**Product**
A benchtop robot arm with a two-finger gripper, for moving vials and small bottles between taught places.

**Who needs it and why**
Small analytical and teaching laboratories, where staff spend hours carrying samples between racks and instruments. Staff look after the arm themselves, with hand tools.

**What it must do**
- Grip vials and bottles 10 to 45 mm in diameter, up to 1 kg.
- Pick and place them upright, 400 to 550 mm from the arm's turning axis, on the bench or on decks up to 200 mm high.
- Cover a sweep of 270° round the base.
- Tip what it holds from upright to level, for pouring.
- Swing a full load through a quarter turn in 1.5 s.
- Return to a taught point within 1 mm.
- Work eight hours a day.

**Size and fixing**
- Base no larger than 420 by 300 mm on the bench; whole arm under 35 kg.
- Stands on a steel-topped table, which the laboratory will tap for up to four M16 bolts. No other opening in the table.

**Supplies**
- A separate cabinet holds the controller. It gives 48 V DC at up to 240 W, 24 V for logic, a 24 V safety rail and a CAN bus.
- Compressed air at 6 bar is at the bench.

**Safety and surroundings**
- ISO 10218-1 applies. If power or air fails, the arm stays up and keeps its load. A trapped person can be freed by moving the arm by hand.
- Indoors, some dust, wiped with a damp cloth, never hosed.

**Volume and maker**
- 60 a year.
- The maker is a small automation firm with general machining and assembly. Jobbing suppliers cover castings, forgings, mouldings, printed parts, sheet metal, welding, extrusions, electronics and finishing.

## Design

**What the task asks of the joints**

1. **Four axes.** Placing a vial takes a turn, a radius and a height; tipping it takes one more motion. A gantry covering 550 mm over 270° would need a frame about 1,100 by 940 mm round the instruments. A level-swinging arm with a lift would tip its load at a different angle to the radius at every reach, unless it had a fifth axis. I use waist, shoulder, elbow and wrist, the last three parallel.

2. **Link lengths.** The shoulder is 411 mm above the bench, the links are 366 and 250 mm, and the fingertips hang 322 mm below the wrist. With the tips on the bench, the wrist is 89 mm below the shoulder, so the outer limit is √(616² − 89²) = 610 mm. With the elbow folded 110° the inner limit is 355 mm.

3. **Upper arm beside the column.** It stands 168 mm to one side, and the forearm steps back into the column's plane. The elbow can then fold without a fork, and the gripper stays on a radius from the waist.

**Holding a kilogram at arm's length**

4. **Loads.** Mass estimates give about 53 N m at the shoulder with the arm level, still to be confirmed by weighing. At the elbow, 5 kg at 0.125 m, 2 kg at 0.4 m and the load at 0.547 m make 19 N m. The wrist needs about 6 N m.

5. **Strain wave gears, 100:1.** A planetary gear with 5 arcminutes of play would move the load 1.3 mm at 913 mm, beyond the whole allowance. The hollow units also bring their own crossed roller bearings, which carry the next link.

| Joint | Gear size | Needed, N m | Rated, N m |
|---|---|---|---|
| Waist | 20 | acceleration only | 40 |
| Shoulder | 25 | 53 | 65.5 |
| Elbow | 17 | 19 | 24 |
| Wrist | 14 | 6 | 7.8 |

One size less would give 40 N m at the shoulder and 7.8 N m at the elbow; both fail.

6. **One servo for three joints.** It has a 0.42 N m frameless motor. Direct to the shoulder gear it gives 0.42 × 100 × 0.65 = 27 N m, too little, so a 20:48 belt stage raises that to 65.5 N m. The elbow's servo sits 126.5 mm behind the shoulder. Each kilogram there instead of at the elbow relieves the shoulder by 4.8 N m. The waist has its own 0.75 N m motor round a fixed cable tube.

7. **Spring-applied brakes, 0.5 N m.** Through belt and gear the shoulder's holds 0.5 × 2.4 × 100 = 120 N m. A recessed button for each joint releases its brake from the 24 V logic rail.

8. **End stops.** Waist and shoulder have hardened pins, 5° and 3° beyond their ranges. The elbow has polyurethane buffers at 3°.

**Gripping with bench air**

9. **A cylinder in the hand.** An electric drive would put a motor 0.73 m from the shoulder, at 7 N m for each kilogram. A Ø25 piston at 6 bar pulls 264 N on the rod side. Half of that on a 29.5 mm lever, against a link 95 mm high, gives 41 N a finger; nearly shut it falls to an estimated 37 N. With rubber at a friction of 0.6 the two fingers then still hold 44 N, over four times the load.

10. **Linked fingers.** Two links a side keep each jaw within 1° of upright. Flat jaws would hold a level bottle by friction alone, so each has a V down its face, 12 mm wide and 1.6 mm deep. A 45 mm bottle touches the flanks 5.8 mm from the middle, just inside the V's edges, and a 10 mm vial still keeps the jaws 7 mm apart. A 7.8 mm stroke moves them from shut to 51 mm apart at the tips. A two-coil valve stays where it was last switched, and a non-return valve traps the air.

**Shells, column and foot**

11. **Cast shells.** Turret, upper arm and forearm are A356 sand castings in halves. Milled from solid, most of each block would become chips; printed nylon would be far less stiff. At 60 a year patterns suit, and casting dies do not. The shape needs 1° of draft, 3.5 to 4 mm walls and 2.5 mm of stock on machined faces.

12. **Column and foot.** The Ø122 column is turned from 6061 and splits at the waist. The foot is grey iron, 370 by 252 mm: its weight lies where no motor lifts it.

**Wires and air past four joints**

13. **Trunk up the waist.** Supply enters at the foot's rear wall, so the table stays closed. The trunk has 650 mm free between ties, most of it in an open coil, and 150° of turn twists it 231° a metre. Beyond the waist, Ø21 conduits loop outside the joints. Two Ø5 air lines pass the wrist.

14. **Boards.** Four like drive boards share one CAN line, so only one supply and bus run along the arm. A fan draws filtered air past the elbow's servo and board.

**Making**

- Sand cast, then milled: foot, turret, turret cover, four arm shells.
- Turned: column, hubs, shafts, servo housings, wrist carriers, piston parts.
- Milled: turret plate, gripper block, finger linkage, stops.
- Laser cut: motor plates, board tray, hatch, inlet plate.
- Sintered PA12: rear box, belt covers, fan duct, filter cover.
- Bought: gears, motors, brakes, bearings, belts, pulleys, valves, fan, connectors, screws.

**Assembly and service**

1. Build the three servos aside.
2. Join column and waist gear, bolt them to the foot, then fit waist motor, brake and encoders from above.
3. Add turret plate and trunk, then turret, shoulder drive, rear box and cover.
4. Bolt the foot to the assembly table: the level arm would tip it, with 53 − 9 = 44 N m against 29 × 9.81 × 0.126 = 36 N m. Mount the upper arm's inner shell with elbow gear, servo and belt.
5. Mount the forearm with wrist and valve; thread the conduits and close the shells.
6. Centre the elbow's outer bearing on its shaft, tighten it, and tension the belt through the grille opening.
7. Fit grille, elbow cover and hatch, then the gripper; set the joint zeros, and unbolt the foot only with the arm folded upright. It stays folded until the foot is bolted to the laboratory's table.

For service, the grille lifts out by three screws. The wrist belt lies behind a screwed cover; for the shoulder's, the board tray and the servo's plate come off as well.

**Check against the brief**

- Grip 10 to 45 mm, 1 kg: met, 3.1 to 51 mm and at least 44 N of friction, if the rubber gives 0.6.
- 400 to 550 mm, decks to 200 mm: met. The range is 355 to 610 mm on the bench and 349 to 599 mm at 200 mm.
- Sweep 270°: met, 300°.
- Tipping: the movement is met, 90° of the wrist's 180°. The V's 15° flanks hold a level bottle with 2 × 37 × tan 15° = 20 N before friction, against the load's 9.8 N. With rubber at 0.6, or 31°, the 68 mm high jaws also resist 2 × 37 × tan 46° × 0.017 = 1.3 N m of turning, which a full load reaches about 130 mm off their middle. To be tested with a full bottle.
- Quarter turn in 1.5 s: about 1.2 s, from 90°/s and 40 N m on an estimated 4 kg m²; to be timed.
- Return within 1 mm: to be tested. One step of a 14-bit joint encoder is 0.35 mm at the load.
- Eight hours a day: static torques are within ratings; gear life is to be worked out, temperature and the flexing of trunk and conduits to be tested.
- Base: met, 370 by 267 mm with its fixed connectors.
- Mass: estimated at 25 to 29 kg; to be weighed.
- Table: met, four M16 bolts and no other opening.
- 240 W: met only with a limit in the controller, which has yet to be set. All four joints at full load and speed together would take 161 / 0.65 = 247 W before motor losses, so it must slow them together to keep the 48 V supply within 240 W. The quarter turn takes 63 / 0.65 = 97 W of that.
- 6 bar air: met; the grip is worked out at 6 bar, and the fittings are rated for 10.
- Power or air failure: the brakes hold 120, 62 and 50 N m against 53, 19 and 6, but it is missed for a joint whose belt is broken; how long the trapped air grips is to be tested.
- ISO 10218-1: to be assessed. Freeing a person by hand is to be tested with the 24 V logic rail live, and is missed when that rail fails too. A battery in the arm must then feed the release buttons; its size and place are to be worked out.
- Dust and wiping: the gears are sealed and the upper arm's air intake is filtered, but the rear box's hatch has open vent slots, and its underside a 10 mm vent. Both need filters; then to be tested.
- Hand tools: met for covers and belt tension, with hexagon keys. A new elbow belt means opening the arm and setting the elbow's zero again.
- 60 a year: met by the chosen processes; seven sand castings an arm make 420 a year, and no part needs a die.

One weak spot must go: shoulder, elbow and wrist brakes act through their belts, so a broken belt frees the joint. They have to sit on the gears' input shafts, where room must be found. Each drive board is to close its brake, by firmware still to be written, when motor and joint encoders disagree, which catches the joint only from there. The shoulder's needs 1 N m there, as 0.5 × 100 = 50 N m wouldn't hold its 53.

Weak spots still open: the wrist has no mechanical end stop, and needs one before an overrun pulls on its air lines. Two conduits sweep low round the foot, so a circle of 280 mm radius must stay clear; the laboratory has yet to be asked for it. The one to the upper arm may brush the foot's ends and catch the supply cable, as it hangs 14 mm above the bench, and must be led higher.

I have yet to put the brakes on the input shafts, the battery, the wrist's stop, the higher conduit and the vents' filters into the model below, and all hold up its release.

design.py (build123d, millimetres) builds the pieces and their assembly, and ends with product, the parts list, where each made piece names the folder of its shop programs. Its other words: bodies: what moves as one, the first standing still; joins: how the copies of a body hold; joints: a tree, each at 0 in the pose drawn; stops: copies that meet at the end of a range; loops: pins that close a linkage; couples: gears, screws, belts and cables; order: each copy with the way it comes from, and how far; show: about six seconds of the product at work; stands: false if it is held, hung or bolted down; mounted: what a wall, door or bench holds; along: threaded on before the wire is fixed; yearly: how many are made in a year; spec: the ratings, loads, sizes and flows of such a product; drives: what moves each axis; tools: tool points with their payload; unit: two parts of one bought reducer or screw; harnesses: wires and cables with their ends, holds and runs, cut to length. Part 1 of 6:

FILE: design.py
"""Four-axis laboratory arm with a pneumatic linkage gripper."""
import math
from functools import cache
from typing import NamedTuple

from build123d import *


# ---------------------------------------------------------------- ways to state sizes
PITCH = {3: 0.5, 4: 0.7, 5: 0.8, 6: 1}  # ISO 261 coarse
CLEARANCE = {3: 3.4, 4: 4.5, 5: 5.5, 6: 6.6, 16: 17.5}  # ISO 273 medium
COUNTERBORE = {3: 6.5, 4: 8, 5: 10, 6: 11}
UP = (Align.CENTER, Align.CENTER, Align.MIN)
FLIP = Rot(180, 0, 0)


class Holes(NamedTuple):
    """Like holes that go down from a plane; a counterbore or spot face rises above it."""
    plane: Plane
    at: list
    d: float
    depth: float
    through: bool = False
    thread: float = 0
    pitch: float = 0
    thread_depth: float = 0
    sink_d: float = 0
    sink: float = 0
    countersink: float = 0
    ream: bool = False

    def seats(self, lift=0):
        return [self.plane.location * Pos(x, y, lift) for x, y in self.at]

    def from_behind(self):
        return self._replace(plane=Plane(self.plane.location * Pos(0, 0, -self.depth) * FLIP), at=flipped(self.at), sink=0)


def clear(plane, at, m, depth, sink=0, sink_d=0, countersink=0):
    return Holes(plane, at, CLEARANCE[m], depth, True, sink=sink, sink_d=sink_d or COUNTERBORE[m], countersink=countersink)


def tapped(plane, at, m, depth, through=False, pitch=0, **spot):
    pitch = pitch or PITCH[m]
    return Holes(plane, at, m - pitch, depth if through else depth + 3 * pitch, through, m, pitch, depth, **spot)


def reamed(plane, at, d, depth, through=False):
    return Holes(plane, at, d, depth, through, ream=True)


def level(z, way=1):
    """A face square to Z. One that looks down is turned about X, so its y runs the other way."""
    return Plane((0, 0, z), (1, 0, 0), (0, 0, way))


def facing(origin, way):
    return Plane(origin, (0, 1, 0) if way[0] else (1, 0, 0), way)


def polar(r, angle, centre=(0, 0)):
    return centre[0] + r * math.cos(math.radians(angle)), centre[1] + r * math.sin(math.radians(angle))


def circle_of(d, count, start=0, centre=(0, 0)):
    return [polar(d / 2, start + 360 * k / count, centre) for k in range(count)]


def corners(dx, dy, centre=(0, 0)):
    return [(centre[0] + i * dx / 2, centre[1] + j * dy / 2) for i in (-1, 1) for j in (-1, 1)]


def flipped(points):
    return [(x, -y) for x, y in points]


def both(*points):
    return [*points, *flipped(points)[::-1]]


def profile(*steps):
    """Half section of a turned piece as (r, z), from (diameter, z) or (diameter, z, chamfer)."""
    points = [Vector(s[0] / 2, s[1]) for s in steps]
    out = []
    for k, (step, p) in enumerate(zip(steps, points)):
        beside = (points[k - 1], points[(k + 1) % len(points)])
        out += [p + (q - p).normalized() * step[2] for q in beside] if len(step) > 2 else [p]
    return [(round(p.X, 4), round(p.Y, 4)) for p in out]


def sleeve(bore, d, z0, z1, edge=0.3):
    return profile((bore, z0, edge), (d, z0, edge), (d, z1, edge), (bore, z1, edge))


def rod(d, z0, z1, edge=0.3):
    return profile((0, z0), (d, z0, edge), (d, z1, edge), (0, z1))


# ---------------------------------------------------------------- catalogue units
class Gear(NamedTuple):
    """Hollow strain wave unit with its own crossed roller bearing; the flange seats on z = 0, the output looks up."""
    size: int
    flange_d: float
    flange_t: float
    circle: float
    bolts: int
    bolt_m: int
    body_d: float
    depth: float
    out_z: float
    length: float
    bore: float
    shaft_d: float
    out_d: float
    out_circle: float
    out_bolts: int
    out_m: int
    in_d: float
    in_circle: float
    rated: float
    peak: float
    grams: tuple

    @property
    def in_z(self):
        return self.out_z + 1 - self.length


class Motor(NamedTuple):
    """Frameless 48 V motor; the stack stands on z = 0."""
    d: float
    stack: float
    winding: float
    gap_d: float
    bore: float
    rim: float
    rated: float
    peak: float
    grams: tuple


class Toothing(NamedTuple):
    """A timing belt's section, and the pulley face that takes it."""
    name: str
    pitch: float
    width: float
    back: float
    land: float
    tooth: tuple  # width at the root and the tip, height
    groove: tuple  # width at the mouth and the bottom, depth
    face: float
    flange: float
    hub: float


class Pulley(NamedTuple):
    form: Toothing
    teeth: int
    bore: float
    hub_d: float
    flange_d: float
    grams: float
    phase: float = 0  # from the set screw to the first groove
    flanges: int = 2

    @property
    def r(self):
        return self.teeth * self.form.pitch / (2 * math.pi)

    @property
    def middle(self):
        return self.form.hub + self.form.flange + self.form.face / 2

    @property
    def length(self):
        return self.form.hub + 2 * self.form.flange + self.form.face


GEAR_RATIO, GEAR_EFFICIENCY = 100, 0.65
WAIST_GEAR = Gear(20, 95, 8, 84, 12, 3, 74, 25.5, 19, 51.5, 21, 26, 62, 46, 8, 4, 34, 27.5, 40, 82, (938, 276, 120))
SHOULDER_GEAR = Gear(25, 115, 9, 102, 12, 4, 90, 27.5, 21, 55.5, 29, 35, 76, 57, 12, 4, 42, 35.5, 67, 157, (1428, 420, 200))
ELBOW_GEAR = Gear(17, 84, 7, 74, 12, 3, 64, 28.5, 20, 56.5, 19, 24, 54, 40, 12, 3, 32, 25.5, 24, 54, (680, 200, 120))
WRIST_GEAR = Gear(14, 74, 7, 64, 8, 3, 54, 26, 19, 52.5, 14, 18, 45, 34, 8, 3, 27, 20.5, 7.8, 28, (483, 142, 74))
WAIST_MOTOR = Motor(70, 10, 5, 51, 40, 2, 0.75, 2.1, (89, 103, 72))
SERVO_MOTOR = Motor(50, 14, 4, 35, 26, 1.6, 0.42, 1.2, (69, 43, 49))
MOTOR_SLOTS, MOTOR_POLES, AIR_GAP, MAGNET_OVERHANG = 18, 20, 0.6, 2
HTD3 = Toothing("HTD 3M", 3, 9, 0.8, 0.38, (1.9, 1, 1.15), (2, 1.4, 1.28), 10.3, 1.2, 7.5)
T5 = Toothing("T5", 5, 10, 0.5, 0.42, (2.65, 1.8, 1.2), (3.4, 1.8, 1.95), 12, 1.5, 6)
SMALL_PULLEY = Pulley(HTD3, 24, 8, 16, 26, 14)
SHOULDER_MOTOR_PULLEY = Pulley(HTD3, 20, 8, 15, 23, 10, 9)
SHOULDER_PULLEY = Pulley(HTD3, 48, 16, 28, 50, 55)
ELBOW_MOTOR_PULLEY = Pulley(T5, 16, 8, 18, 30, 19)
ELBOW_PULLEY = Pulley(T5, 20, 16, 27, 36, 29)
WRIST_PULLEY = SMALL_PULLEY._replace(flanges=1)  # the belt slides on over its open side
SHOULDER_BELT_TEETH, ELBOW_BELT_TEETH, WRIST_BELT_TEETH = 71, 215, 100
SHOULDER_CENTRES, ELBOW_CENTRES = 53.8, 492.5
WRIST_CENTRES = (WRIST_BELT_TEETH - SMALL_PULLEY.teeth) * HTD3.pitch / 2
TENSION_TRAVEL = 4
BRAKE_D, BRAKE_L, BRAKE_CIRCLE, BRAKE_DISC, BRAKE_PLATE, BRAKE_GAP = 46, 25, 40, 4, 2.5, 0.1
BRAKE_BORE, BRAKE_HUB_D, BRAKE_HUB_L, BRAKE_SLEEVE_D = 6, 10.5, 8, 5
BRAKE_SCREWS = circle_of(BRAKE_CIRCLE, 3, 30)
WAIST_BRAKE_D, WAIST_BRAKE_L, WAIST_BRAKE_BASE, WAIST_BRAKE_WAY, WAIST_BRAKE_FLATS, WAIST_BRAKE_CIRCLE = 71, 18, 2, 42, 38.5, 63
WAIST_BRAKE_HOLES = Holes(level(WAIST_BRAKE_L - 3), circle_of(WAIST_BRAKE_CIRCLE, 3), 3.2, WAIST_BRAKE_L, sink_d=6, sink=3)
BEARINGS = {"696": (6, 15, 5), "698": (8, 19, 6), "6802": (15, 24, 5), "6003": (17, 35, 10), "6804": (20, 32, 7), "6808": (40, 52, 7)}
SEATS = {code: d + 0.01 for code, (_, d, _) in BEARINGS.items()} | {"6808": BEARINGS["6808"][1] - 0.02}  # H7, N7: no bearing has two tight rings
CAP_HEADS = {3: (5.5, 2.5), 4: (7, 3), 5: (8.5, 4), 6: (10, 5)}  # ISO 4762: head, key
BUTTON_HEADS = {3: (5.7, 1.65, 2), 4: (7.6, 2.2, 2.5), 5: (9.5, 2.75, 3), 6: (10.5, 3.3, 4)}  # ISO 7380: head, height, key
KEY_W, KEY_L, KEY_SUNK = 2, 8, 1.2  # DIN 6885 A
PULLEY_KEYS, PULLEY_KEY_L, PULLEY_KEY_AT = {8: (KEY_W, KEY_SUNK), 16: (3, 1.8)}, 10, 13  # by shaft: width and depth, shallow in a hollow shaft
WAVE_SPRING, WAVE_STRIP, WAVE_FITTED, WAVE_FREE = (12, 14.6), 0.2, 1, 1.6
STOP_PIN_D, STOP_PIN_L, STOP_PIN_SUNK, WAIST_PIN_L, ELBOW_PIN_L = 8, 24, 12, 20, 16  # ISO 8734
ROD_BUSH_D, ROD_BUSH_L, CHECK_VALVE_L, PILOT_SPACER = 10, 6, 20, (4.2, 1.4)
ROD_PLAY = 0.14  # off a sense rod: pressing closes its bush by 0.05, warmth and damp by 0.03 more, and 0.06 is left
MAGNET_D, MAGNET_H, MAGNET_SUNK = 6, 2.5, 2
RING_D, RING_H, RING_HUB, READER_SIZE, READER_GAP, READER_PITCH = 64, 4, 5, (12, 24, 4), 0.5, 17
FAN_SIZE, FAN_H, FAN_PITCH, FAN_BORE, FAN_HUB = 40, 10, 32, 37.4, 21
SEAL_W, NIPPLE_H, INLET_THREAD, EARTH_TAG_T, SET_SCREW_L = 4, 4, 14, 0.8, 4
VALVE_SIZE, VALVE_PITCH, VALVE_PORTS = (15, 78, 24), 44, {"a": 11, "b": 0, "p": -11}
BOARD_T = 1.6
DRIVE_BOARD, DRIVE_PITCH = (76, 62), (68, 54)
ENCODER_BOARD_D, ENCODER_FLAT, ENCODER_LIFT, MAGNET_DROP = 48, 20, 4, 2  # the magnet's face lies MAGNET_DROP under the board
ENCODER_SCREWS = circle_of(BRAKE_CIRCLE, 3)

# ---------------------------------------------------------------- skeleton
SEAM_Z, SHOULDER_Z, ARM_OFFSET, ARM_LENGTH, FOREARM_LENGTH = 200, 411, 168, 366, 250
SHOULDER_ANGLE, ELBOW_ANGLE = 29.5, -54
WRIST_ANGLE = -90 - SHOULDER_ANGLE - ELBOW_ANGLE
ELBOW_AT, WRIST_AT = (ARM_LENGTH, 0), (FOREARM_LENGTH, 0)
WAIST_RANGE, SHOULDER_RANGE, ELBOW_RANGE, WRIST_RANGE = 150, (-10, 90), (-110, 30), (-90, 90)  # from level, and from straight
# Stops lie this far beyond the ranges. Waist and shoulder are mastered by creeping against one; the elbow, whose stops are soft, and the wrist
# with the gripper block laid against a gauge on the bench
WAIST_OVERRUN, OVERRUN = 5, 3
BOLT_REACH = 15  # of the hold-down bolts into the bench
BENCH = Pos(0, 0, BOLT_REACH)  # heights count from the bench's top, on which the sole lies; the floor is put at the bolts' tips
# A link's frame has X along the link and Z along its joint, toward the side with the grille.
TURRET = BENCH * Pos(0, 0, SHOULDER_Z) * Rot(90, 0, 0)
HUB = TURRET * Rot(0, 0, SHOULDER_ANGLE)
ARM = HUB * Pos(0, 0, ARM_OFFSET)
ELBOW = ARM * Pos(*ELBOW_AT)
FORE = ELBOW * Pos(0, 0, -ARM_OFFSET) * Rot(0, 0, ELBOW_ANGLE)
WRIST = FORE * Pos(*WRIST_AT)
HAND = Pos(WRIST.position)
DRUM = HAND * Rot(90, 0, 0)

# ---------------------------------------------------------------- castings and fits
WALL, FORE_WALL, DRAFT, STOCK, CORE_R = 3.5, 4, 1, 2.5, 3
SEAM_GAP, SEAM_DEPTH = 0.8, 1.5
CAST_ROOM = 2.5  # from a plate's edge to a raw cast wall, which scatters by 1.5
SLIP, GLUE_GAP, PRESS = 0.04, 0.05, 0.025  # play of a spigot or shaft and of a bonded seat; interference of a pin
JOURNAL, HUB_PLAY = 0.006, 0.025  # k5 oversize under a bearing; play under a pulley or brake hub
BOSS_D, SHELL_GRIP, SHELL_THREAD = 12, 32, 9  # M4 screws draw the shells together from the far side
DOWEL_D, DOWEL_L = 4, 12  # ISO 2338
DOWEL_TIGHT, DOWEL_FREE = DOWEL_L / 2, DOWEL_L / 2 + 1
PIN_SLOT = 1  # one dowel of a pair lies in a slot this much longer than wide
BOARD_BOSS_D = 8
LEAD_HOLE_D, LEAD_BUSH = 7, (6, 7.1)  # a nylon bush lines the hole where a motor's leads come out
TO_WALL, TO_CORNER = 15, 45  # spread of a boss's web

# ---------------------------------------------------------------- conduit fittings
CONDUIT_D, FERRULE_D, FERRULE_L, FERRULE_NECK_D, FERRULE_NECK_L, FERRULE_FLATS, FERRULE_FACETS = 21, 26, 46, 25, 13, 24, 8
NECK_CORD, FERRULE_GROOVE_D, GLAND_GROOVE_D = 2, 23, 15  # a black O-ring lies in the groove where a neck meets its collar
FERRULE_M, FERRULE_PITCH, FERRULE_THREAD, FERRULE_BORE, FERRULE_SOCKET = 20, 1.5, 10, 14, 26  # EN 60423 M20
COLLAR_D, COLLAR_H = 33, 6
# A slit rubber insert is laid round the bundle and pressed into each ferrule from inside: the bore closes it onto the wires, and its collar takes their pull
GRIP_L, GRIP_SQUEEZE, GRIP_COLLAR_D, GRIP_COLLAR_H, BUS_GRIP_BORE, LOOM_GRIP_BORE = 16, 0.4, 17, 2, 5.5, 6.5
HOSE_GRIP_D, HOSE_GRIP_L, HOSE_GRIP_SLOT = 13, 9, (9.8, 4.8)  # the like for the two hoses in the gland's mouth
HOSE_D, GLAND_D, GLAND_L, GLAND_FOOT_D, GLAND_FOOT_H, GLAND_M, GLAND_THREAD, GLAND_BORE = 5, 16, 32, 22, 4, 16, 8, 10.5
GLAND = profile((GLAND_BORE, -GLAND_THREAD, 0.5), (GLAND_M, -GLAND_THREAD, 0.7), (GLAND_M, -2), (GLAND_M - 1.4, -2), (GLAND_M - 1.4, 0), (GLAND_FOOT_D, 0, 0.3),
                (GLAND_FOOT_D, GLAND_FOOT_H, 0.6), (GLAND_GROOVE_D, GLAND_FOOT_H), (GLAND_GROOVE_D, GLAND_FOOT_H + NECK_CORD), (GLAND_D, GLAND_FOOT_H + NECK_CORD),
                *[p for z in (12, 21) for p in ((GLAND_D, z), (GLAND_D - 1, z), (GLAND_D - 1, z + 1), (GLAND_D, z + 1))],
                (GLAND_D, GLAND_L, 0.5), (HOSE_GRIP_D, GLAND_L, 0.4), (HOSE_GRIP_D, GLAND_L - HOSE_GRIP_L), (GLAND_BORE, GLAND_L - HOSE_GRIP_L))
LAMP_M, LAMP_BEZEL_D, LAMP_BEZEL_H, LAMP_D, LAMP_H, LAMP_DEPTH = 12, 18, 4, 15, 11, 14
BUTTON_M, BUTTON_BEZEL_D, BUTTON_BEZEL_H, BUTTON_D, BUTTON_DEPTH, BUTTON_WALL, BUTTON_BOSS_D, BUTTON_NUT = 16, 19, 3, 12, 18, 5, 25, 19  # brake release


def ferrule_section(seat, *collar):
    end, socket = seat - FERRULE_THREAD, FERRULE_L - FERRULE_SOCKET
    return profile((FERRULE_BORE, end, 0.8), (FERRULE_M, end, 1), (FERRULE_M, seat - 2.5), (17.8, seat - 2.5), (17.8, seat), *collar,
                   (FERRULE_NECK_D, FERRULE_NECK_L), (FERRULE_D, FERRULE_NECK_L), (FERRULE_D, FERRULE_L, 0.5),
                   (CONDUIT_D, FERRULE_L, 0.5), (CONDUIT_D, socket), (FERRULE_BORE, socket, 0.8))


FERRULE = ferrule_section(0, (FERRULE_NECK_D, 0))
FLANGED_FERRULE = ferrule_section(-COLLAR_H, (COLLAR_D, -COLLAR_H, 0.6), (COLLAR_D, 0, 0.6), (FERRULE_GROOVE_D, 0), (FERRULE_GROOVE_D, NECK_CORD), (FERRULE_NECK_D, NECK_CORD))


def ferrule_port(origin, way, depth, sink):
    return tapped(facing(origin, way), [(0, 0)], FERRULE_M, depth, True, FERRULE_PITCH, sink_d=COLLAR_D + 1, sink=sink)


def button_port(at, face):
    """For a brake's release button, in a casting's far face."""
    return tapped(facing((*at, 1 - face), (0, 0, -1)), [(0, 0)], BUTTON_M, BUTTON_WALL, True, 1, sink_d=BUTTON_BEZEL_D + 1, sink=1)


# ---------------------------------------------------------------- foot and column
FOOT_LENGTH, FOOT_WIDTH, FOOT_H = 370, 252, 36
FOOT_WALL, FOOT_RIB, FOOT_RIB_Z = 4, 4, 12
FOOT_RING_D, FOOT_OPENING_D, FOOT_RING_Z = 130, 92, 22
BENCH_BOLTS, BENCH_SINK_D, BENCH_SINK, BENCH_BOSS_D = corners(164, 174), 35, 6, 41
COLUMN_D, COLUMN_GAP, COLUMN_SUNK = 122, 0.8, 2
COLUMN_BORE, COLUMN_RELIEF_D, COLUMN_LAND, COLUMN_CIRCLE = 94, 116, 15, 104
COLUMN_BOTTOM, LOWER_TOP, UPPER_BOTTOM = FOOT_H - COLUMN_SUNK, SEAM_Z - COLUMN_GAP / 2, SEAM_Z + COLUMN_GAP / 2
COLUMN_SCREWS = circle_of(COLUMN_CIRCLE, 8, 22.5)
CAP_SCREWS = circle_of(COLUMN_CIRCLE, 8, 180)[1:]  # the waist stop stands in the eighth place
FOOT_SEAT_Z, INLET_PLATE, INLET_T, INLET_SCREWS, FOOT_EARTH = FOOT_RING_Z + 2, (16, 118), 6, both((0, 52)), (52, 0)
INLET_SEAT, COIL_POSTS, COIL_POST_H, TIE_POST_H = (INLET_PLATE[0] + 3, FOOT_RING_D + 20), [(0, -2), (0, 18)], 22, 25  # the plate spans the column's mouth
INLET_HOLES = {"posts": tapped(level(INLET_T), COIL_POSTS, 4, INLET_T, True)}
COIL_FLOOR_D, COIL_FLOOR_T, COIL_NOTCH_AT, COIL_NOTCH_W = 90, 3, (-52, -12), 14  # the trunk's coil slides on this disc, level with the column's land
COIL_FLOOR_Z = FOOT_SEAT_Z + COIL_POST_H + COIL_FLOOR_T
# Supply and air plug into the foot's rear wall, level with the bench
SOCKET_Y, AIR_Y, INLET_Z, INLET_WALL, INLET_SINK = 34, 6, 17, 7, 1.5
INLET_X = INLET_SINK - FOOT_WIDTH / 2
FOOT_HOLES = {
    "bench": clear(level(FOOT_H - BENCH_SINK), BENCH_BOLTS, 16, FOOT_H - BENCH_SINK, BENCH_SINK, BENCH_SINK_D),
    "column": clear(level(FOOT_SEAT_Z, -1), COLUMN_SCREWS, 5, FOOT_H - FOOT_SEAT_Z, FOOT_SEAT_Z - FOOT_RING_Z),
    "earth": tapped(level(FOOT_SEAT_Z, -1), [FOOT_EARTH], 4, 6.5, sink_d=15, sink=FOOT_SEAT_Z - FOOT_RING_Z),
    "inlets": tapped(level(FOOT_SEAT_Z, -1), INLET_SCREWS, 4, 7),
    "socket": tapped(facing((INLET_X, SOCKET_Y, INLET_Z), (-1, 0, 0)), [(0, 0)], 20, INLET_WALL, True, 1.5, sink_d=28, sink=INLET_SINK),
    "air": tapped(facing((INLET_X, AIR_Y, INLET_Z), (-1, 0, 0)), [(0, 0)], 12, INLET_WALL, True, 1, sink_d=18, sink=INLET_SINK),
}
LOWER_COLUMN = profile((COLUMN_BORE, COLUMN_BOTTOM, 0.5), (COLUMN_D, COLUMN_BOTTOM, 0.5), (COLUMN_D, LOWER_TOP, 0.3), (COLUMN_BORE, LOWER_TOP, 0.5),
                       (COLUMN_BORE, LOWER_TOP - COLUMN_LAND), (COLUMN_RELIEF_D, LOWER_TOP - COLUMN_LAND),
                       (COLUMN_RELIEF_D, COLUMN_BOTTOM + COLUMN_LAND), (COLUMN_BORE, COLUMN_BOTTOM + COLUMN_LAND))
LOWER_COLUMN_HOLES = {"foot": tapped(level(COLUMN_BOTTOM, -1), COLUMN_SCREWS, 5, 11.5), "cap": tapped(level(LOWER_TOP), CAP_SCREWS, 5, 10)}

# ---------------------------------------------------------------- waist
CAP_D, CAP_TOP, PILOT_H, SHAFT_ROOM = 115, 207, 1.5, 2
WAIST_SEAT = CAP_TOP + WAIST_GEAR.out_z
WAIST_FLOOR, WAIST_INPUT = WAIST_SEAT + 10, WAIST_SEAT - WAIST_GEAR.in_z
INPUT_FLANGE, INPUT_SKIRT = 4, 3
WAIST_STACK_Z, LID_Z, LID_T, MOTOR_RING_D = WAIST_INPUT + 5.5, WAIST_INPUT + 24.5, 8, 90
LID_TOP = LID_Z + LID_T
# Rings, brake, lid and tube bearing slide on, against shoulders, so that the waist comes apart from above.
HUB_SEAT_D, HUB_SEAT_BORE, ROTOR_RING_BORE, READER_LIFTS = WAIST_MOTOR.bore - 0.01, SEATS["6003"], 38, (20, 30)
ROTOR_RING_Z, JOINT_RING_Z = (LID_TOP + lift for lift in READER_LIFTS)
ROTOR_HUB_TOP, HUB_FLATS_Z = ROTOR_RING_Z + RING_H + RING_HUB, LID_TOP + 1
TUBE_D, TUBE_SEAT_D, TUBE_BORE, TUBE_SPACER, TUBE_NOSE = 19, BEARINGS["6003"][0], 14, 15, 4
TUBE_BOTTOM, TUBE_TOP = LOWER_TOP - 3.5 - TUBE_NOSE, JOINT_RING_Z + RING_H + RING_HUB + 0.5 + TUBE_NOSE
TUBE_BEARING_Z = JOINT_RING_Z - TUBE_SPACER - BEARINGS["6003"][2]
TUBE_BUSH = profile((TUBE_SEAT_D - 0.1, -TUBE_NOSE, 0.3), (21, -TUBE_NOSE, 0.3), (21, 2.5, 0.5), (TUBE_BORE + 3, 2.5), (TUBE_BORE + 0.5, 1.9), (TUBE_BORE - 0.5, 0.8),
                    (TUBE_BORE - 0.5, 0), (TUBE_SEAT_D - 0.1, 0))  # a flared mouth on each end of the tube
WAIST_STOP_R, WAIST_STOP_WIDTH, WAIST_STOP_TOP, WAIST_STOP_NOTCH, WAIST_STOP_SOLE = 52.8, 9, WAIST_SEAT - 1, 24, 10
WAIST_STOP_HALF = 180 - WAIST_RANGE - WAIST_OVERRUN - math.degrees(math.asin(STOP_PIN_D / 2 / WAIST_STOP_R))
WAIST_STOP_HOLES = {"cap": clear(level(CAP_TOP + WAIST_STOP_SOLE), both(polar(WAIST_STOP_R, 173)), 5, WAIST_STOP_SOLE)}
BRIDGE_SIZE, BRIDGE_Y, BRIDGE_PITCH, BRIDGE_TIE_Z = (114, 10, 3), -9.5, 104, 342
BRIDGE_SCREWS = [(side * BRIDGE_PITCH / 2, BRIDGE_Y) for side in (-1, 1)]
PLATE_LENGTH, PLATE_WIDTH, PLATE_Z, PLATE_T = 172, 142, 341, 18
COLUMN_TOP, COLUMN_RIB_Z, COLUMN_RIB_H, WINDOW_Z, WINDOW_D = PLATE_Z + COLUMN_SUNK, 292, 10, 322, 24
BOX_SCREW_Z = (WAIST_SEAT + 5, COLUMN_RIB_Z)
MOTOR_RING_SCREWS = circle_of(82, 4, 45)
READER_ANGLES, LEAD_NOTCH_R, LEAD_NOTCH_WIDTH, LEAD_NOTCH_Z = (100, -100), 33, 12, WAIST_STACK_Z + WAIST_MOTOR.stack
READER_R = RING_D / 2 + READER_GAP + READER_SIZE[0] / 2
READER_SCREWS = [polar(side * READER_PITCH / 2, a + 90, polar(READER_R, a)) for a in READER_ANGLES for side in (-1, 1)]


def pilot(gear, z, way):
    """The ring that centres a piece in a gear's output, and the room for the input shaft's end inside it."""
    outer, inner = gear.shaft_d + 5 - SLIP, gear.shaft_d + 1
    return [(outer, z), (outer, z + way * PILOT_H, 0.3), (inner, z + way * PILOT_H), (inner, z - way * SHAFT_ROOM)]


WAIST_CAP = profile((TUBE_SEAT_D - 2 * PRESS, LOWER_TOP - 3), (COLUMN_BORE - SLIP, LOWER_TOP - 3, 0.5), (COLUMN_BORE - SLIP, LOWER_TOP), (CAP_D, LOWER_TOP, 0.3),
                    (CAP_D, CAP_TOP, 0.5), *pilot(WAIST_GEAR, CAP_TOP, 1), (TUBE_SEAT_D - 2 * PRESS, CAP_TOP - SHAFT_ROOM, 0.3))
WAIST_CAP_HOLES = {
    "column": clear(level(CAP_TOP), CAP_SCREWS, 5, CAP_TOP - LOWER_TOP),
    "stop": tapped(level(CAP_TOP), WAIST_STOP_HOLES["cap"].at, 5, CAP_TOP - LOWER_TOP, True),
    "gear": clear(level(CAP_TOP - 7, -1), circle_of(WAIST_GEAR.out_circle, WAIST_GEAR.out_bolts), 4, 7, CAP_TOP - LOWER_TOP - 4),
}
CABLE_TUBE = profile((TUBE_BORE, TUBE_BOTTOM, 0.5), (TUBE_SEAT_D, TUBE_BOTTOM, 0.4), (TUBE_SEAT_D, CAP_TOP - SHAFT_ROOM), (TUBE_D, CAP_TOP - SHAFT_ROOM),
                     (TUBE_D, TUBE_BEARING_Z), (TUBE_SEAT_D - 0.01, TUBE_BEARING_Z), (TUBE_SEAT_D - 0.01, TUBE_TOP, 0.4), (TUBE_BORE, TUBE_TOP, 0.5))
UPPER_COLUMN = profile((CAP_D + 1.5, UPPER_BOTTOM, 0.5), (COLUMN_D, UPPER_BOTTOM, 0.3), (COLUMN_D, COLUMN_TOP, 0.5), (COLUMN_BORE, COLUMN_TOP, 0.5),
                       *[p for high, low in ((COLUMN_TOP - COLUMN_LAND, COLUMN_RIB_Z + COLUMN_RIB_H / 2), (COLUMN_RIB_Z - COLUMN_RIB_H / 2, WAIST_FLOOR + 1))
                         for p in ((COLUMN_BORE, high), (COLUMN_RELIEF_D, high), (COLUMN_RELIEF_D, low), (COLUMN_BORE, low))],
                       (COLUMN_BORE, WAIST_FLOOR), (WAIST_GEAR.body_d, WAIST_FLOOR), (WAIST_GEAR.body_d, WAIST_SEAT, 0.5), (CAP_D + 1.5, WAIST_SEAT))
UPPER_COLUMN_HOLES = {
    "gear": tapped(level(WAIST_SEAT, -1), circle_of(WAIST_GEAR.circle, WAIST_GEAR.bolts), 3, WAIST_FLOOR - WAIST_SEAT, True),
    "motor": tapped(level(WAIST_SEAT, -1), MOTOR_RING_SCREWS, 4, WAIST_FLOOR - WAIST_SEAT, True),
    "stop": reamed(level(WAIST_SEAT, -1), [(WAIST_STOP_R, 0)], STOP_PIN_D - PRESS, WAIST_FLOOR + 1 - WAIST_SEAT, True),
    "plate": tapped(level(COLUMN_TOP), COLUMN_SCREWS, 5, 11.5),
    "box": tapped(facing((-COLUMN_D / 2, 0, 0), (-1, 0, 0)), [(0, -z) for z in BOX_SCREW_Z], 5, 9),
    "window": Holes(facing((-COLUMN_D / 2, 0, WINDOW_Z), (-1, 0, 0)), [(0, 0)], WINDOW_D, 17, True),
}
MOTOR_RING = profile((WAIST_GEAR.body_d + SLIP, WAIST_FLOOR, 0.5), (MOTOR_RING_D, WAIST_FLOOR, 0.5), (MOTOR_RING_D, LID_Z, 0.5), (WAIST_MOTOR.d + GLUE_GAP, LID_Z, 0.5),
                     (WAIST_MOTOR.d + GLUE_GAP, WAIST_STACK_Z), (WAIST_MOTOR.d - 2, WAIST_STACK_Z), (WAIST_MOTOR.d - 2, WAIST_INPUT - 4),
                     (WAIST_GEAR.body_d + SLIP, WAIST_INPUT - 4))
MOTOR_RING_HOLES = {"screws": clear(level(LID_Z), MOTOR_RING_SCREWS, 4, LID_Z - WAIST_FLOOR)}
MOTOR_LID = profile((SEATS["6808"], LID_Z - 2, 0.4), (WAIST_MOTOR.d, LID_Z - 2, 0.4), (WAIST_MOTOR.d, LID_Z), (MOTOR_RING_D, LID_Z, 0.3),
                    (MOTOR_RING_D, LID_TOP, 0.5), (49, LID_TOP, 0.3), (49, LID_Z + 5), (SEATS["6808"], LID_Z + 5))
MOTOR_LID_HOLES = {
    "screws": clear(level(LID_TOP), MOTOR_RING_SCREWS, 4, LID_T),
    "readers": tapped(level(LID_TOP), READER_SCREWS, 3, LID_T, True),
    "brake": tapped(level(LID_TOP), WAIST_BRAKE_HOLES.at, 3, 6.5),
}
ROTOR_HUB = profile((WAIST_GEAR.in_d, WAIST_INPUT - INPUT_SKIRT, 0.3), (44, WAIST_INPUT - INPUT_SKIRT, 0.3), (44, WAIST_STACK_Z - MAGNET_OVERHANG),
                    (HUB_SEAT_D, WAIST_STACK_Z - MAGNET_OVERHANG), (HUB_SEAT_D, ROTOR_RING_Z, 0.3), (ROTOR_RING_BORE - 0.01, ROTOR_RING_Z),
                    (ROTOR_RING_BORE - 0.01, ROTOR_HUB_TOP, 0.4), (HUB_SEAT_BORE, ROTOR_HUB_TOP, 0.4),
                    (HUB_SEAT_BORE, WAIST_INPUT + INPUT_FLANGE), (WAIST_GEAR.bore, WAIST_INPUT + INPUT_FLANGE), (WAIST_GEAR.bore, WAIST_INPUT),
                    (WAIST_GEAR.in_d, WAIST_INPUT))
ROTOR_HUB_HOLES = {"gear": clear(level(WAIST_INPUT, -1), circle_of(WAIST_GEAR.in_circle, 6), 3, INPUT_FLANGE)}

# ---------------------------------------------------------------- rear box
BOX_WIDTH, BOX_BOTTOM, BOX_HEEL, BOX_SLOPE = 118, 217, -107, 50
BOX_BACK, BOX_FRONT, BOX_TOP, BOX_WALL = -145, -20, 340.5, 3
BOX_FERRULE_Y, BOX_FERRULE_UP = 38, 22
BOX_PORT = polar(BOX_FERRULE_UP, 180 - BOX_SLOPE, (BOX_HEEL, BOX_BOTTOM))
BOX_PORTS = [Pos(BOX_PORT[0], side * BOX_FERRULE_Y, BOX_PORT[1]) * Rot(0, 180 + BOX_SLOPE, 0) for side in (-1, 1)]
HATCH_Z, HATCH_SIZE, HATCH_OPENING, HATCH_T, HATCH_SCREWS = 302, (112, 74), (86, 66), 3, corners(101, 56)
HATCH = Plane((BOX_BACK - HATCH_T, 0, HATCH_Z), (0, 1, 0), (1, 0, 0)).location
BOX_SEAT_X, INSERT_L, HATCH_STANDOFF, NUT_FLATS, NUT_H = -69, 6, 10, 24, 3
BOX_BUTTON = facing((-92, BOX_WIDTH / 2, 312), (0, 1, 0))
CLIP_BORE, HOSE_CLIP_BORE, CLIP_REACH, CLIP_WIDTH, CLIP_T = 8, 2 * HOSE_D + 0.2, 10.5, 10, 1

# ---------------------------------------------------------------- turret
TURRET_R, TURRET_CENTRE, TURRET_HALF, TURRET_BEVEL = 90, -19, 77, 6
TURRET_FLOOR = PLATE_Z + PLATE_T - SHOULDER_Z
PLATE_POCKET, PLATE_POCKET_R, PLATE_POCKET_DEPTH, PLATE_OPENING_D = (126, 137), 12, 10, 86
TURRET_FEET, TURRET_PINS = [(x, z) for x in (-72, 72) for z in (20, 56)], [(-72, 38), (72, 38)]
SHOULDER_SEAT, LUG_HALF, LUG_DROP, LUG_END, RAIL_X, RAIL_H, GEAR_SLOT = 52, 24, 5.5, 67.5, 65, 17, 72
SHOULDER_WALL_Z = SHOULDER_SEAT + SHOULDER_GEAR.flange_t
SHOULDER_BELT_ANGLE, MOUNT_T, TURRET_SPACER = 195, 4, 6
SHOULDER_MOTOR_AT, SHOULDER_MOTOR_Z = polar(SHOULDER_CENTRES, SHOULDER_BELT_ANGLE), -TURRET_SPACER - MOUNT_T
DOME_D, DOME_Z = 60, 87.5  # over the motor's encoder
TRUNK_WAY = 50  # notch in the cover's floor, through which the trunk comes up
TRAY_POSTS = [(72.5, -40), (67.5, 18), (49, 40.5)]
MOUNT_POSTS = [(-75, -41), *[(-x, y) for x, y in TRAY_POSTS[1:]]]  # the screws' heads clear the servo as it slides
SPACER_D, SPACER_BORE, SPIGOT_D, SPIGOT_L = 9, 4.2, 6, 3  # the spacers are pressed into their posts, and two of them locate the tray
SPACER_FOOT = ((SPACER_BORE, -SPIGOT_L), (SPIGOT_D, -SPIGOT_L, 0.3), (SPIGOT_D, 0), (SPACER_D, 0, 0.2), (SPACER_D, TURRET_SPACER, 0.2))
POST_SPACER = profile(*SPACER_FOOT, (SPACER_BORE, TURRET_SPACER))
TRAY_DOWEL = profile(*SPACER_FOOT, (SPIGOT_D - SLIP, TURRET_SPACER), (SPIGOT_D - SLIP, TURRET_SPACER + SPIGOT_L, 0.3), (SPACER_BORE, TURRET_SPACER + SPIGOT_L))
SHOULDER_LUG, SHOULDER_LUG_WIDTH, SHOULDER_LUG_TOP, SHOULDER_PIN_Z = (48, 60), 24, 90, 85
SHOULDER_PIN_ANGLE = 90 - sum(SHOULDER_RANGE) / 2
TURRET_SCREWS = [(-31, 58), (31, 58), (83, -12), (52, -44)]
TURRET_WEBS, POST_WEBS = ([(way, TO_WALL) for way in ways] for ways in ((112, 68, 5, -90), (29, 51, 151, 129)))
TURRET_PORT, TURRET_BOARD_AT, TURRET_STANDOFF, SHOULDER_ENCODER_TURN = (15, 10), (28, 0), 12, -120
TURRET_BUTTON, SHOULDER_TAKE_UP, SHOULDER_SLACK = (-24, 32), 1, 0.4  # the motor plate slides this far out and in
TURRET_COVER_SOLE = TURRET_FLOOR + 0.6  # the cover's underside is skimmed to this, so that every casting clears the plate
PLATE_HOLES = {
    "column": clear(level(PLATE_Z + PLATE_T - PLATE_POCKET_DEPTH), COLUMN_SCREWS, 5, PLATE_T - PLATE_POCKET_DEPTH),
    "bridge": tapped(level(PLATE_Z + PLATE_T - PLATE_POCKET_DEPTH), BRIDGE_SCREWS, 4, PLATE_T - PLATE_POCKET_DEPTH - COLUMN_SUNK, True),
    "turret": clear(level(PLATE_Z + 7, -1), TURRET_FEET, 6, PLATE_T - 7, 7),
    "pins": reamed(level(PLATE_Z + PLATE_T), flipped(TURRET_PINS), DOWEL_D - PRESS, DOWEL_TIGHT),
}
TURRET_HOLES = {
    "gear": tapped(level(SHOULDER_WALL_Z, -1), circle_of(SHOULDER_GEAR.circle, SHOULDER_GEAR.bolts, 15), 4, 8),
    "posts": tapped(level(0, -1), flipped(MOUNT_POSTS + TRAY_POSTS), 4, 16.5),
    "spacers": reamed(level(0, -1), flipped(MOUNT_POSTS + TRAY_POSTS[1:2] + TRAY_POSTS[::2]), SPIGOT_D - PRESS, SPIGOT_L),
    "cover": tapped(level(0, -1), flipped(TURRET_SCREWS), 4, SHELL_THREAD),
    "feet": tapped(facing((0, TURRET_FLOOR, 0), (0, -1, 0)), TURRET_FEET, 6, 11),
    "pin": reamed(facing((0, TURRET_FLOOR, 0), (0, -1, 0)), TURRET_PINS[1:], DOWEL_D + 0.02, DOWEL_FREE),
}
TURRET_COVER_HOLES = {
    "screws": clear(level(-SHELL_GRIP, -1), flipped(TURRET_SCREWS), 4, SHELL_GRIP, TURRET_HALF - SHELL_GRIP),
    "port": ferrule_port((*TURRET_PORT, 1 - TURRET_HALF), (0, 0, -1), 9, 1),
    "button": button_port(TURRET_BUTTON, TURRET_HALF),
}

# ---------------------------------------------------------------- shoulder hub
HUB_D, HUB_NECK_D, HUB_BORE, HUB_END, HUB_FLOOR, HUB_CIRCLE = 92, 80, 66, 110, 7, 79
HUB_START = SHOULDER_SEAT + SHOULDER_GEAR.out_z
HUB_SCREWS, HUB_PIN, SENSE_ROD_D = circle_of(HUB_CIRCLE, 6), [polar(HUB_CIRCLE / 2, 150)], 8
SHOULDER_HUB = profile((0, HUB_START + SHAFT_ROOM), *pilot(SHOULDER_GEAR, HUB_START, -1)[::-1], (HUB_NECK_D, HUB_START, 0.8), (HUB_NECK_D, TURRET_HALF + 2),
                       (HUB_D - SLIP, TURRET_HALF + 2, 0.5), (HUB_D - SLIP, HUB_END, 0.5), (HUB_BORE, HUB_END, 0.5), (HUB_BORE, HUB_START + HUB_FLOOR),
                       (0, HUB_START + HUB_FLOOR))
HUB_HOLES = {
    "gear": clear(level(HUB_START + HUB_FLOOR), circle_of(SHOULDER_GEAR.out_circle, SHOULDER_GEAR.out_bolts), 4, HUB_FLOOR),
    "arm": tapped(level(HUB_END), HUB_SCREWS, 6, 14),
    "pin": reamed(level(HUB_END), HUB_PIN, DOWEL_D - PRESS, DOWEL_TIGHT),
    "rod": reamed(level(HUB_START + HUB_FLOOR), [(0, 0)], SPIGOT_D - PRESS, HUB_FLOOR - SHAFT_ROOM, True),
    "stop": reamed(Plane(Rot(0, 0, SHOULDER_PIN_ANGLE) * Pos(HUB_D / 2, 0, SHOULDER_PIN_Z) * Rot(0, 90, 0)), [(0, 0)], STOP_PIN_D - PRESS,
                   (HUB_D - HUB_BORE) / 2 + 0.5, True),
}

# ---------------------------------------------------------------- upper arm
ARM_HALF, ARM_FACE, ARM_BEVEL = 54.5, 47, 9
TAIL_END, TAIL_HALF, TAIL_FACE, TAIL_CORNER, TAIL_NOSE, TAIL_SLANT = -247, 87, 56, -7, 20, 35
PANEL_END, PANEL_NOSE, PANEL_HALF, PANEL_FACE, PANEL_BEVEL = 93, 99, 56.5, 59, 2
PANEL_SCREWS, PANEL_SINK_D, PANEL_SINK, CUP_FLOOR = corners(71, 72, (-31.5, 0)), 15, 4, 1
BADGE_D, BADGE_T, BADGE_SUNK = 41, 4, 3.5
BADGE = rod(BADGE_D + 0.08, 0, BADGE_T, 0.5)
DRUM_D, DRUM_SEAM, DRUM_FACE, DRUM_END, DRUM_BEVEL, DRUM_STEP = 135, -14, 53, 78, 3, 327
GRILLE_START, GRILLE_SLOTS, GRILLE_PITCH, GRILLE_SLOT, GRILLE_HEIGHT, GRILLE_SUNK, GRILLE_WALL = -220, 11, 11.6, 7, 108, 1, 5
GRILLE_R = 2.2  # corners as the cutter leaves them
GRILLE_LENGTH = (GRILLE_SLOTS - 1) * GRILLE_PITCH + GRILLE_SLOT
GRILLE_AT = (GRILLE_START + GRILLE_LENGTH / 2, 0)

# Air comes in through a filter on the far side, passes servo and drive board, and is blown out through a duct behind the grille
# Duct and bars lift out as one, by three screws behind the slots; the window then lays open the elbow belt and the screws on which its servo slides
GRILLE_BAR_D, DUCT_PLAY, DUCT_LEG_D = 5, 0.5, 7
DUCT_SIZE, DUCT_WALL, DUCT_FLOOR, DUCT_TOP = (GRILLE_LENGTH - 2 * DUCT_PLAY, GRILLE_HEIGHT - 2 * DUCT_PLAY), 1.6, 44, TAIL_FACE - GRILLE_SUNK - GRILLE_BAR_D / 2
GRILLE_BARS = [Pos(GRILLE_START + GRILLE_SLOT / 2 + (k + 0.5) * GRILLE_PITCH, 0, DUCT_TOP) * Rot(90, 0, 0) for k in range(GRILLE_SLOTS - 1)]
DUCT_LEGS = [(GRILLE_START + GRILLE_SLOT / 2 + slot * GRILLE_PITCH, y) for slot, y in ((5, -28), (8, -36), (8, 36))]
FILTER_SIZE, FILTER_COVER, FILTER_ROOM, INTAKE_SLOTS, INTAKE_HEIGHT, INTAKE_R = (64, 62, 4), (70, 88, 6), 4, 5, 52, 2.7
HUB_SEAT, HUB_PAD_D, HUB_PAD_T = ARM_OFFSET - HUB_END, 101, 10
ELBOW_SEAT, ELBOW_WALL, ELBOW_RECESS_D = DRUM_END - 2, 7, 120
ARM_SCREWS, ARM_PINS, DRUM_PINS = both((-238, 78), (130, 47), (275, 47)), [(-240, 0)], [(ARM_LENGTH + 60, 0)]
ARM_WEBS = [(135, TO_CORNER), (90, TO_WALL), (90, TO_WALL), (-90, TO_WALL), (-90, TO_WALL), (-135, TO_CORNER)]
ARM_PIN_WEBS = [(180, TO_WALL), (0, TO_WALL)]
# Under the elbow ring a lug on the forearm runs between the two buffered ends of a curved stop. Of a 3 kN blow its pins take the shear and its screws the tilt
ELBOW_LUG, ELBOW_LUG_HALF, ELBOW_LUG_H = (-56, -36), 11, 16  # its flanks are radial, so many degrees from its middle
ELBOW_STOP_R, ELBOW_STOP_WIDTH, ELBOW_STOP_H, ELBOW_STOP_SOLE, ELBOW_STOP_NOTCH = 51, 13, 27.5, 8, 56
BUFFER_D, BUFFER_L, BUFFER_STUD, BUFFER_Z = 13, 12, 6, 20.5
ELBOW_STOP_TURN, ELBOW_STOP_HALF = sum(ELBOW_RANGE) / 2, 180 - (ELBOW_RANGE[1] - ELBOW_RANGE[0]) / 2 - OVERRUN - ELBOW_LUG_HALF  # to its middle, and on to a buffer's face
BUFFER_SEATS = [Rot(0, 0, side * ELBOW_STOP_HALF) * Pos(math.sqrt(ELBOW_STOP_R ** 2 - BUFFER_L ** 2), -side * BUFFER_L, BUFFER_Z) * Rot(-side * 90, 0, 0) for side in (-1, 1)]
STOP_END_SCREWS, STOP_SOLE_SCREWS, STOP_PINS = ((-angle, angle) for angle in (64, 20, 52))
STOP_PIN_PLACES = [polar(ELBOW_STOP_R, a) for a in STOP_PINS]
ELBOW_STOP_HOLES = {
    "ends": clear(level(ELBOW_STOP_H - 5.5), [polar(ELBOW_STOP_R, a) for a in STOP_END_SCREWS], 5, ELBOW_STOP_H - 5.5, 5.5),
    "sole": clear(level(ELBOW_STOP_SOLE), [polar(ELBOW_STOP_R, a) for a in STOP_SOLE_SCREWS], 5, ELBOW_STOP_SOLE),
    "pin": reamed(level(0, -1), STOP_PIN_PLACES[1:], STOP_PIN_D + 0.02, ELBOW_PIN_L - ELBOW_WALL + 1),
    **{f"buffer {k}": tapped(Plane(seat), [(0, 0)], 4, BUFFER_STUD + 1) for k, seat in enumerate(BUFFER_SEATS, 1)},
}
ELBOW_STOP_SCREWS, ELBOW_STOP_PINS = ([polar(ELBOW_STOP_R, a - ELBOW_STOP_TURN, ELBOW_AT) for a in angles] for angles in (STOP_END_SCREWS + STOP_SOLE_SCREWS, STOP_PINS))
ARM_RIBS, RIB_H = (130, 275), 7
ARM_CLIPS, ARM_CLIP_Z = [*[(x, 15) for x in ARM_RIBS], (-50, 50), (-115, 50)], -34
ELBOW_MOTOR_AT, ELBOW_MOTOR_Z = (ARM_LENGTH - ELBOW_CENTRES, 0), 20
ELBOW_POSTS, FAN_AT = corners(50, 76, ELBOW_MOTOR_AT), (-194, -32)
ARM_BOARD_AT, ARM_BOARD_Z = (-200, 30), -45
ARM_BOARD_SCREWS = corners(*DRIVE_PITCH[::-1], ARM_BOARD_AT)
ELBOW_BEARING_Z, ELBOW_ENCODER_Z, ELBOW_ENCODER_TURN = 46, 56.5, -40
# The input shaft's outer bearing and the encoder sit in a carrier without a pilot: it centres itself on the shaft, by up to 0.25, while the belt is slack,
# and is then screwed tight to the closed arm
STEADY_D, STEADY_HUB_D, STEADY_SEAT, STEADY_WALL, STEADY_ROOM = 55, 30, DRUM_FACE - 1.5, 6, 2
STEADY_CIRCLE, STEADY_TURN = 46, 30
ELBOW_CARRIER = profile((SEATS["6802"], ELBOW_BEARING_Z - 1, 0.5), (STEADY_HUB_D, ELBOW_BEARING_Z - 1, 0.5), (STEADY_HUB_D, STEADY_SEAT), (STEADY_D, STEADY_SEAT, 0.3),
                        (STEADY_D, ELBOW_ENCODER_Z, 0.3), (SEATS["6802"], ELBOW_ENCODER_Z, 0.5))
ELBOW_CARRIER_HOLES = {"shell": clear(level(ELBOW_ENCODER_Z), circle_of(STEADY_CIRCLE, 3, STEADY_TURN), 4, ELBOW_ENCODER_Z - STEADY_SEAT),
                       "encoder": tapped(level(ELBOW_ENCODER_Z), ENCODER_SCREWS, 3, ELBOW_ENCODER_Z - STEADY_SEAT, True)}
ARM_BUTTON = (-205, -48)
ELBOW_WIRE_AT = polar(36, 180 + ELBOW_ENCODER_TURN, ELBOW_AT)
ARM_PORT, DRUM_PORT, PORT_WALL = (64, -55.5, 17.5), (356, 62, -50), 9
COVER_WALL, COVER_BEVEL, COVER_SINK, COVER_REBATE, COVER_REBATE_H = 2, 2, 2, 0.8, 2


class Cover(NamedTuple):
    """A black oblong cover: it stands on the link's face and steps up onto the joint's disc."""
    start: float
    half: float
    corner: float
    centre: float
    r: float
    axis: float
    low: float
    step: float
    top: float
    screws: list


ELBOW_COVER = Cover(220, 34, 29, 371, 38, ARM_LENGTH, ARM_FACE, DRUM_FACE, 68, [(292, 0), (326, 0)])
ARM_INNER_HOLES = {
    "hub": clear(level(HUB_PAD_T - 2 - HUB_SEAT), HUB_SCREWS, 6, HUB_PAD_T, 7),
    "panel": tapped(level(0), PANEL_SCREWS, 6, 17),
    "posts": tapped(level(0), ELBOW_POSTS, 4, 9),
    "board": tapped(level(ARM_BOARD_Z), ARM_BOARD_SCREWS, 3, 6, sink_d=10, sink=1.5),
    "clips": tapped(level(ARM_CLIP_Z), ARM_CLIPS, 4, 7, sink_d=12, sink=1.5),
    "pin": reamed(level(0), ARM_PINS, DOWEL_D - PRESS, DOWEL_TIGHT),
    "drum pin": reamed(level(DRUM_SEAM), DRUM_PINS, DOWEL_D - PRESS, DOWEL_TIGHT),
    "screws": clear(level(-SHELL_GRIP, -1), ARM_SCREWS, 4, SHELL_GRIP, TAIL_FACE - SHELL_GRIP),
    "hub pin": reamed(level(-HUB_SEAT, -1), flipped(HUB_PIN), DOWEL_D + 0.02, HUB_PAD_T, True),
    "gear": tapped(level(-ELBOW_SEAT, -1), circle_of(ELBOW_GEAR.circle, ELBOW_GEAR.bolts, 0, ELBOW_AT), 3, ELBOW_WALL, True),
    "stop": tapped(level(-ELBOW_SEAT, -1), ELBOW_STOP_SCREWS, 5, ELBOW_WALL, True),
    "stop pins": reamed(level(-ELBOW_SEAT, -1), ELBOW_STOP_PINS, STOP_PIN_D - PRESS, ELBOW_WALL, True),
    "button": button_port(ARM_BUTTON, TAIL_FACE),
    "filter": tapped(level(-TAIL_FACE, -1), ELBOW_POSTS, 4, 8),
    "port": ferrule_port(DRUM_PORT, (0, 1, 0), PORT_WALL, 6),
    "hub clamps": clear(level(-HUB_SEAT - 2, -1), circle_of(HUB_CIRCLE, 2, -30), 4, HUB_PAD_T + 5),  # the casting is screwed to its fixture here
    "drum clamps": clear(level(-DRUM_END, -1), circle_of(ELBOW_GEAR.circle, 2, 15, ELBOW_AT), 4, ELBOW_WALL + 2),
}
ARM_OUTER_HOLES = {
    "screws": tapped(level(0, -1), ARM_SCREWS, 4, SHELL_THREAD),
    "drum pin": reamed(level(DRUM_SEAM, -1), DRUM_PINS, DOWEL_D + 0.02, DOWEL_FREE),
    "panel": clear(level(PANEL_FACE - PANEL_SINK), PANEL_SCREWS, 6, PANEL_FACE - PANEL_SINK, PANEL_SINK, PANEL_SINK_D),
    "cover low": tapped(level(ARM_FACE), ELBOW_COVER.screws[:1], 5, 8, True),
    "cover high": tapped(level(DRUM_FACE), ELBOW_COVER.screws[1:], 5, 12, True),
    "carrier": tapped(level(STEADY_SEAT), circle_of(STEADY_CIRCLE, 3, ELBOW_ENCODER_TURN + STEADY_TURN, ELBOW_AT), 4, STEADY_WALL, True),
    "wire": Holes(level(DRUM_FACE), [ELBOW_WIRE_AT], 10, WALL, True),
    "port": ferrule_port(ARM_PORT, (0, -1, 0), PORT_WALL, 0),
    "clamp": clear(level(PANEL_FACE), [(0, 0)], 5, BADGE_SUNK + 3),  # for the fixture, and to push the cap out
}
ELBOW_RING_D, ELBOW_RING_END, ELBOW_RING_PRESS = 127, 104.4, 0.25  # the forearm stands nearer than the spigot is deep, so the ring is captive
ELBOW_RING = profile((ELBOW_RECESS_D - 4, ELBOW_SEAT, 0.5), (ELBOW_RECESS_D + ELBOW_RING_PRESS, ELBOW_SEAT, 0.5), (ELBOW_RECESS_D + ELBOW_RING_PRESS, DRUM_END + 0.5),
                     (ELBOW_RING_D, DRUM_END + 0.5, 0.5), (ELBOW_RING_D, ELBOW_RING_END, 0.5), (ELBOW_RING_D - 7, ELBOW_RING_END, 0.5), (ELBOW_RING_D - 7, DRUM_END + 4),
                     (ELBOW_RECESS_D - 4, DRUM_END + 4))

# ---------------------------------------------------------------- forearm
ROOT_START, ROOT_END, ROOT_HALF, ROOT_FACE, ROOT_BEVEL = -77, 53, 63.5, 62, 12
FORE_HALF, FORE_FACE, FORE_BEVEL, FORE_HORN = 52, 53, 11, 205
DISC_D, DISC_INNER, DISC_FACE, DISC_BEVEL, DISC_CIRCLE, DISC_SINK = 135, 28, 63, 3, 108, 9
WRIST_DRUM_D, WRIST_DRUM_HALF, WRIST_GAP = 128, 27, 1.5
DISC_SCREWS = both(*[polar(DISC_CIRCLE / 2, 22.5 + 45 * k) for k in range(3)])
DISC_BOSSES = [(FOREARM_LENGTH + x, y) for x, y in DISC_SCREWS]
WRIST_COVER = Cover(101, 32, 27, FOREARM_LENGTH, 37, FOREARM_LENGTH, FORE_FACE, DISC_FACE, 72, [(174, 0), (210, 0)])
FORE_PORT, LAMP_AT, GLAND_AT = (-8, 61, -32), (75, 50.5, -31), (145, 50.5, -31)
FORE_SEAT, FORE_BOSS_D, FORE_BOSS_T = ARM_OFFSET - ELBOW_SEAT - ELBOW_GEAR.out_z, 76, 8
DISC_WALL, CARRIER_D, CARRIER_T, TROUGH_D = 4.5, 129, 7, 44
CARRIER_SEAT = DISC_INNER + CARRIER_T
FORE_SCREWS, FORE_PINS = both((-69, 55), (44, 55), (173, 44)), [(-70, 0), (112, -45)]
FORE_WEBS = [(135, TO_CORNER), (45, TO_CORNER), (90, TO_WALL), (-90, TO_WALL), (-45, TO_CORNER), (-135, TO_CORNER)]
FORE_PIN_WEBS = [(180, TO_WALL), (-90, TO_WALL)]
WRIST_MOTOR_AT, WRIST_MOTOR_Z = (FOREARM_LENGTH - WRIST_CENTRES, 0), 47.5
FORE_BOARD_AT, FORE_BOARD_Z, VALVE_AT, VALVE_Z = (-12, 0), 51, (72, 0), 42
FORE_BOARD_SCREWS, VALVE_SCREWS = corners(*DRIVE_PITCH, FORE_BOARD_AT), both((VALVE_AT[0], VALVE_PITCH / 2))
SERVICE_AT, SERVICE_SIZE = (134, 0), (54, 44)  # window under the far cover
FORE_BUTTON = (-35, -20)
FORE_NEAR_HOLES = {
    "gear": clear(level(FORE_SEAT - 6, -1), circle_of(ELBOW_GEAR.out_circle, ELBOW_GEAR.out_bolts), 3, 6 + PILOT_H + STOCK, FORE_BOSS_T - 6),
    "screws": tapped(level(0, -1), FORE_SCREWS, 4, SHELL_THREAD),
    "pins": reamed(level(0, -1), flipped(FORE_PINS), DOWEL_D - PRESS, DOWEL_TIGHT),
    "board": tapped(level(FORE_BOARD_Z, -1), FORE_BOARD_SCREWS, 3, 6, sink_d=10, sink=1.5),
    "valve": tapped(level(VALVE_Z, -1), VALVE_SCREWS, 3, 7, sink_d=10, sink=1.5),
    "rod": reamed(level(FORE_SEAT - SHAFT_ROOM), [(0, 0)], SPIGOT_D - PRESS, FORE_BOSS_T - SHAFT_ROOM, True),
    "disc": clear(level(DISC_FACE - DISC_SINK), DISC_BOSSES, 5, DISC_FACE - DISC_SINK - CARRIER_SEAT, DISC_SINK),
    "cover": tapped(level(FORE_FACE), WRIST_COVER.screws, 5, 8, True),
}
FORE_FAR_HOLES = {
    "pin": reamed(level(0), FORE_PINS[1:], DOWEL_D + 0.02, DOWEL_FREE),
    "screws": clear(level(-SHELL_GRIP, -1), FORE_SCREWS, 4, SHELL_GRIP, ROOT_FACE - SHELL_GRIP),
    "disc": FORE_NEAR_HOLES["disc"]._replace(plane=level(DISC_SINK - DISC_FACE, -1)),
    "cover": FORE_NEAR_HOLES["cover"]._replace(plane=level(-FORE_FACE, -1)),
    "port": ferrule_port(FORE_PORT, (0, 1, 0), PORT_WALL, 3),
    "lamp": tapped(facing(LAMP_AT, (0, 1, 0)), [(0, 0)], LAMP_M, GLAND_THREAD, True, 1, sink_d=LAMP_BEZEL_D + 1, sink=2),
    "gland": tapped(facing(GLAND_AT, (0, 1, 0)), [(0, 0)], GLAND_M, GLAND_THREAD, True, 1, sink_d=GLAND_FOOT_D + 1, sink=2),
    "button": button_port(FORE_BUTTON, ROOT_FACE),
}

# ---------------------------------------------------------------- servo: one housing, shaft, brake and encoder for shoulder, elbow and wrist
CAN_D, CAN_L, CAN_FRONT, CAN_STACK_Z, CAN_LEAD_Z, SHIELD_T = 62, 35, 7, 12, 30, 4
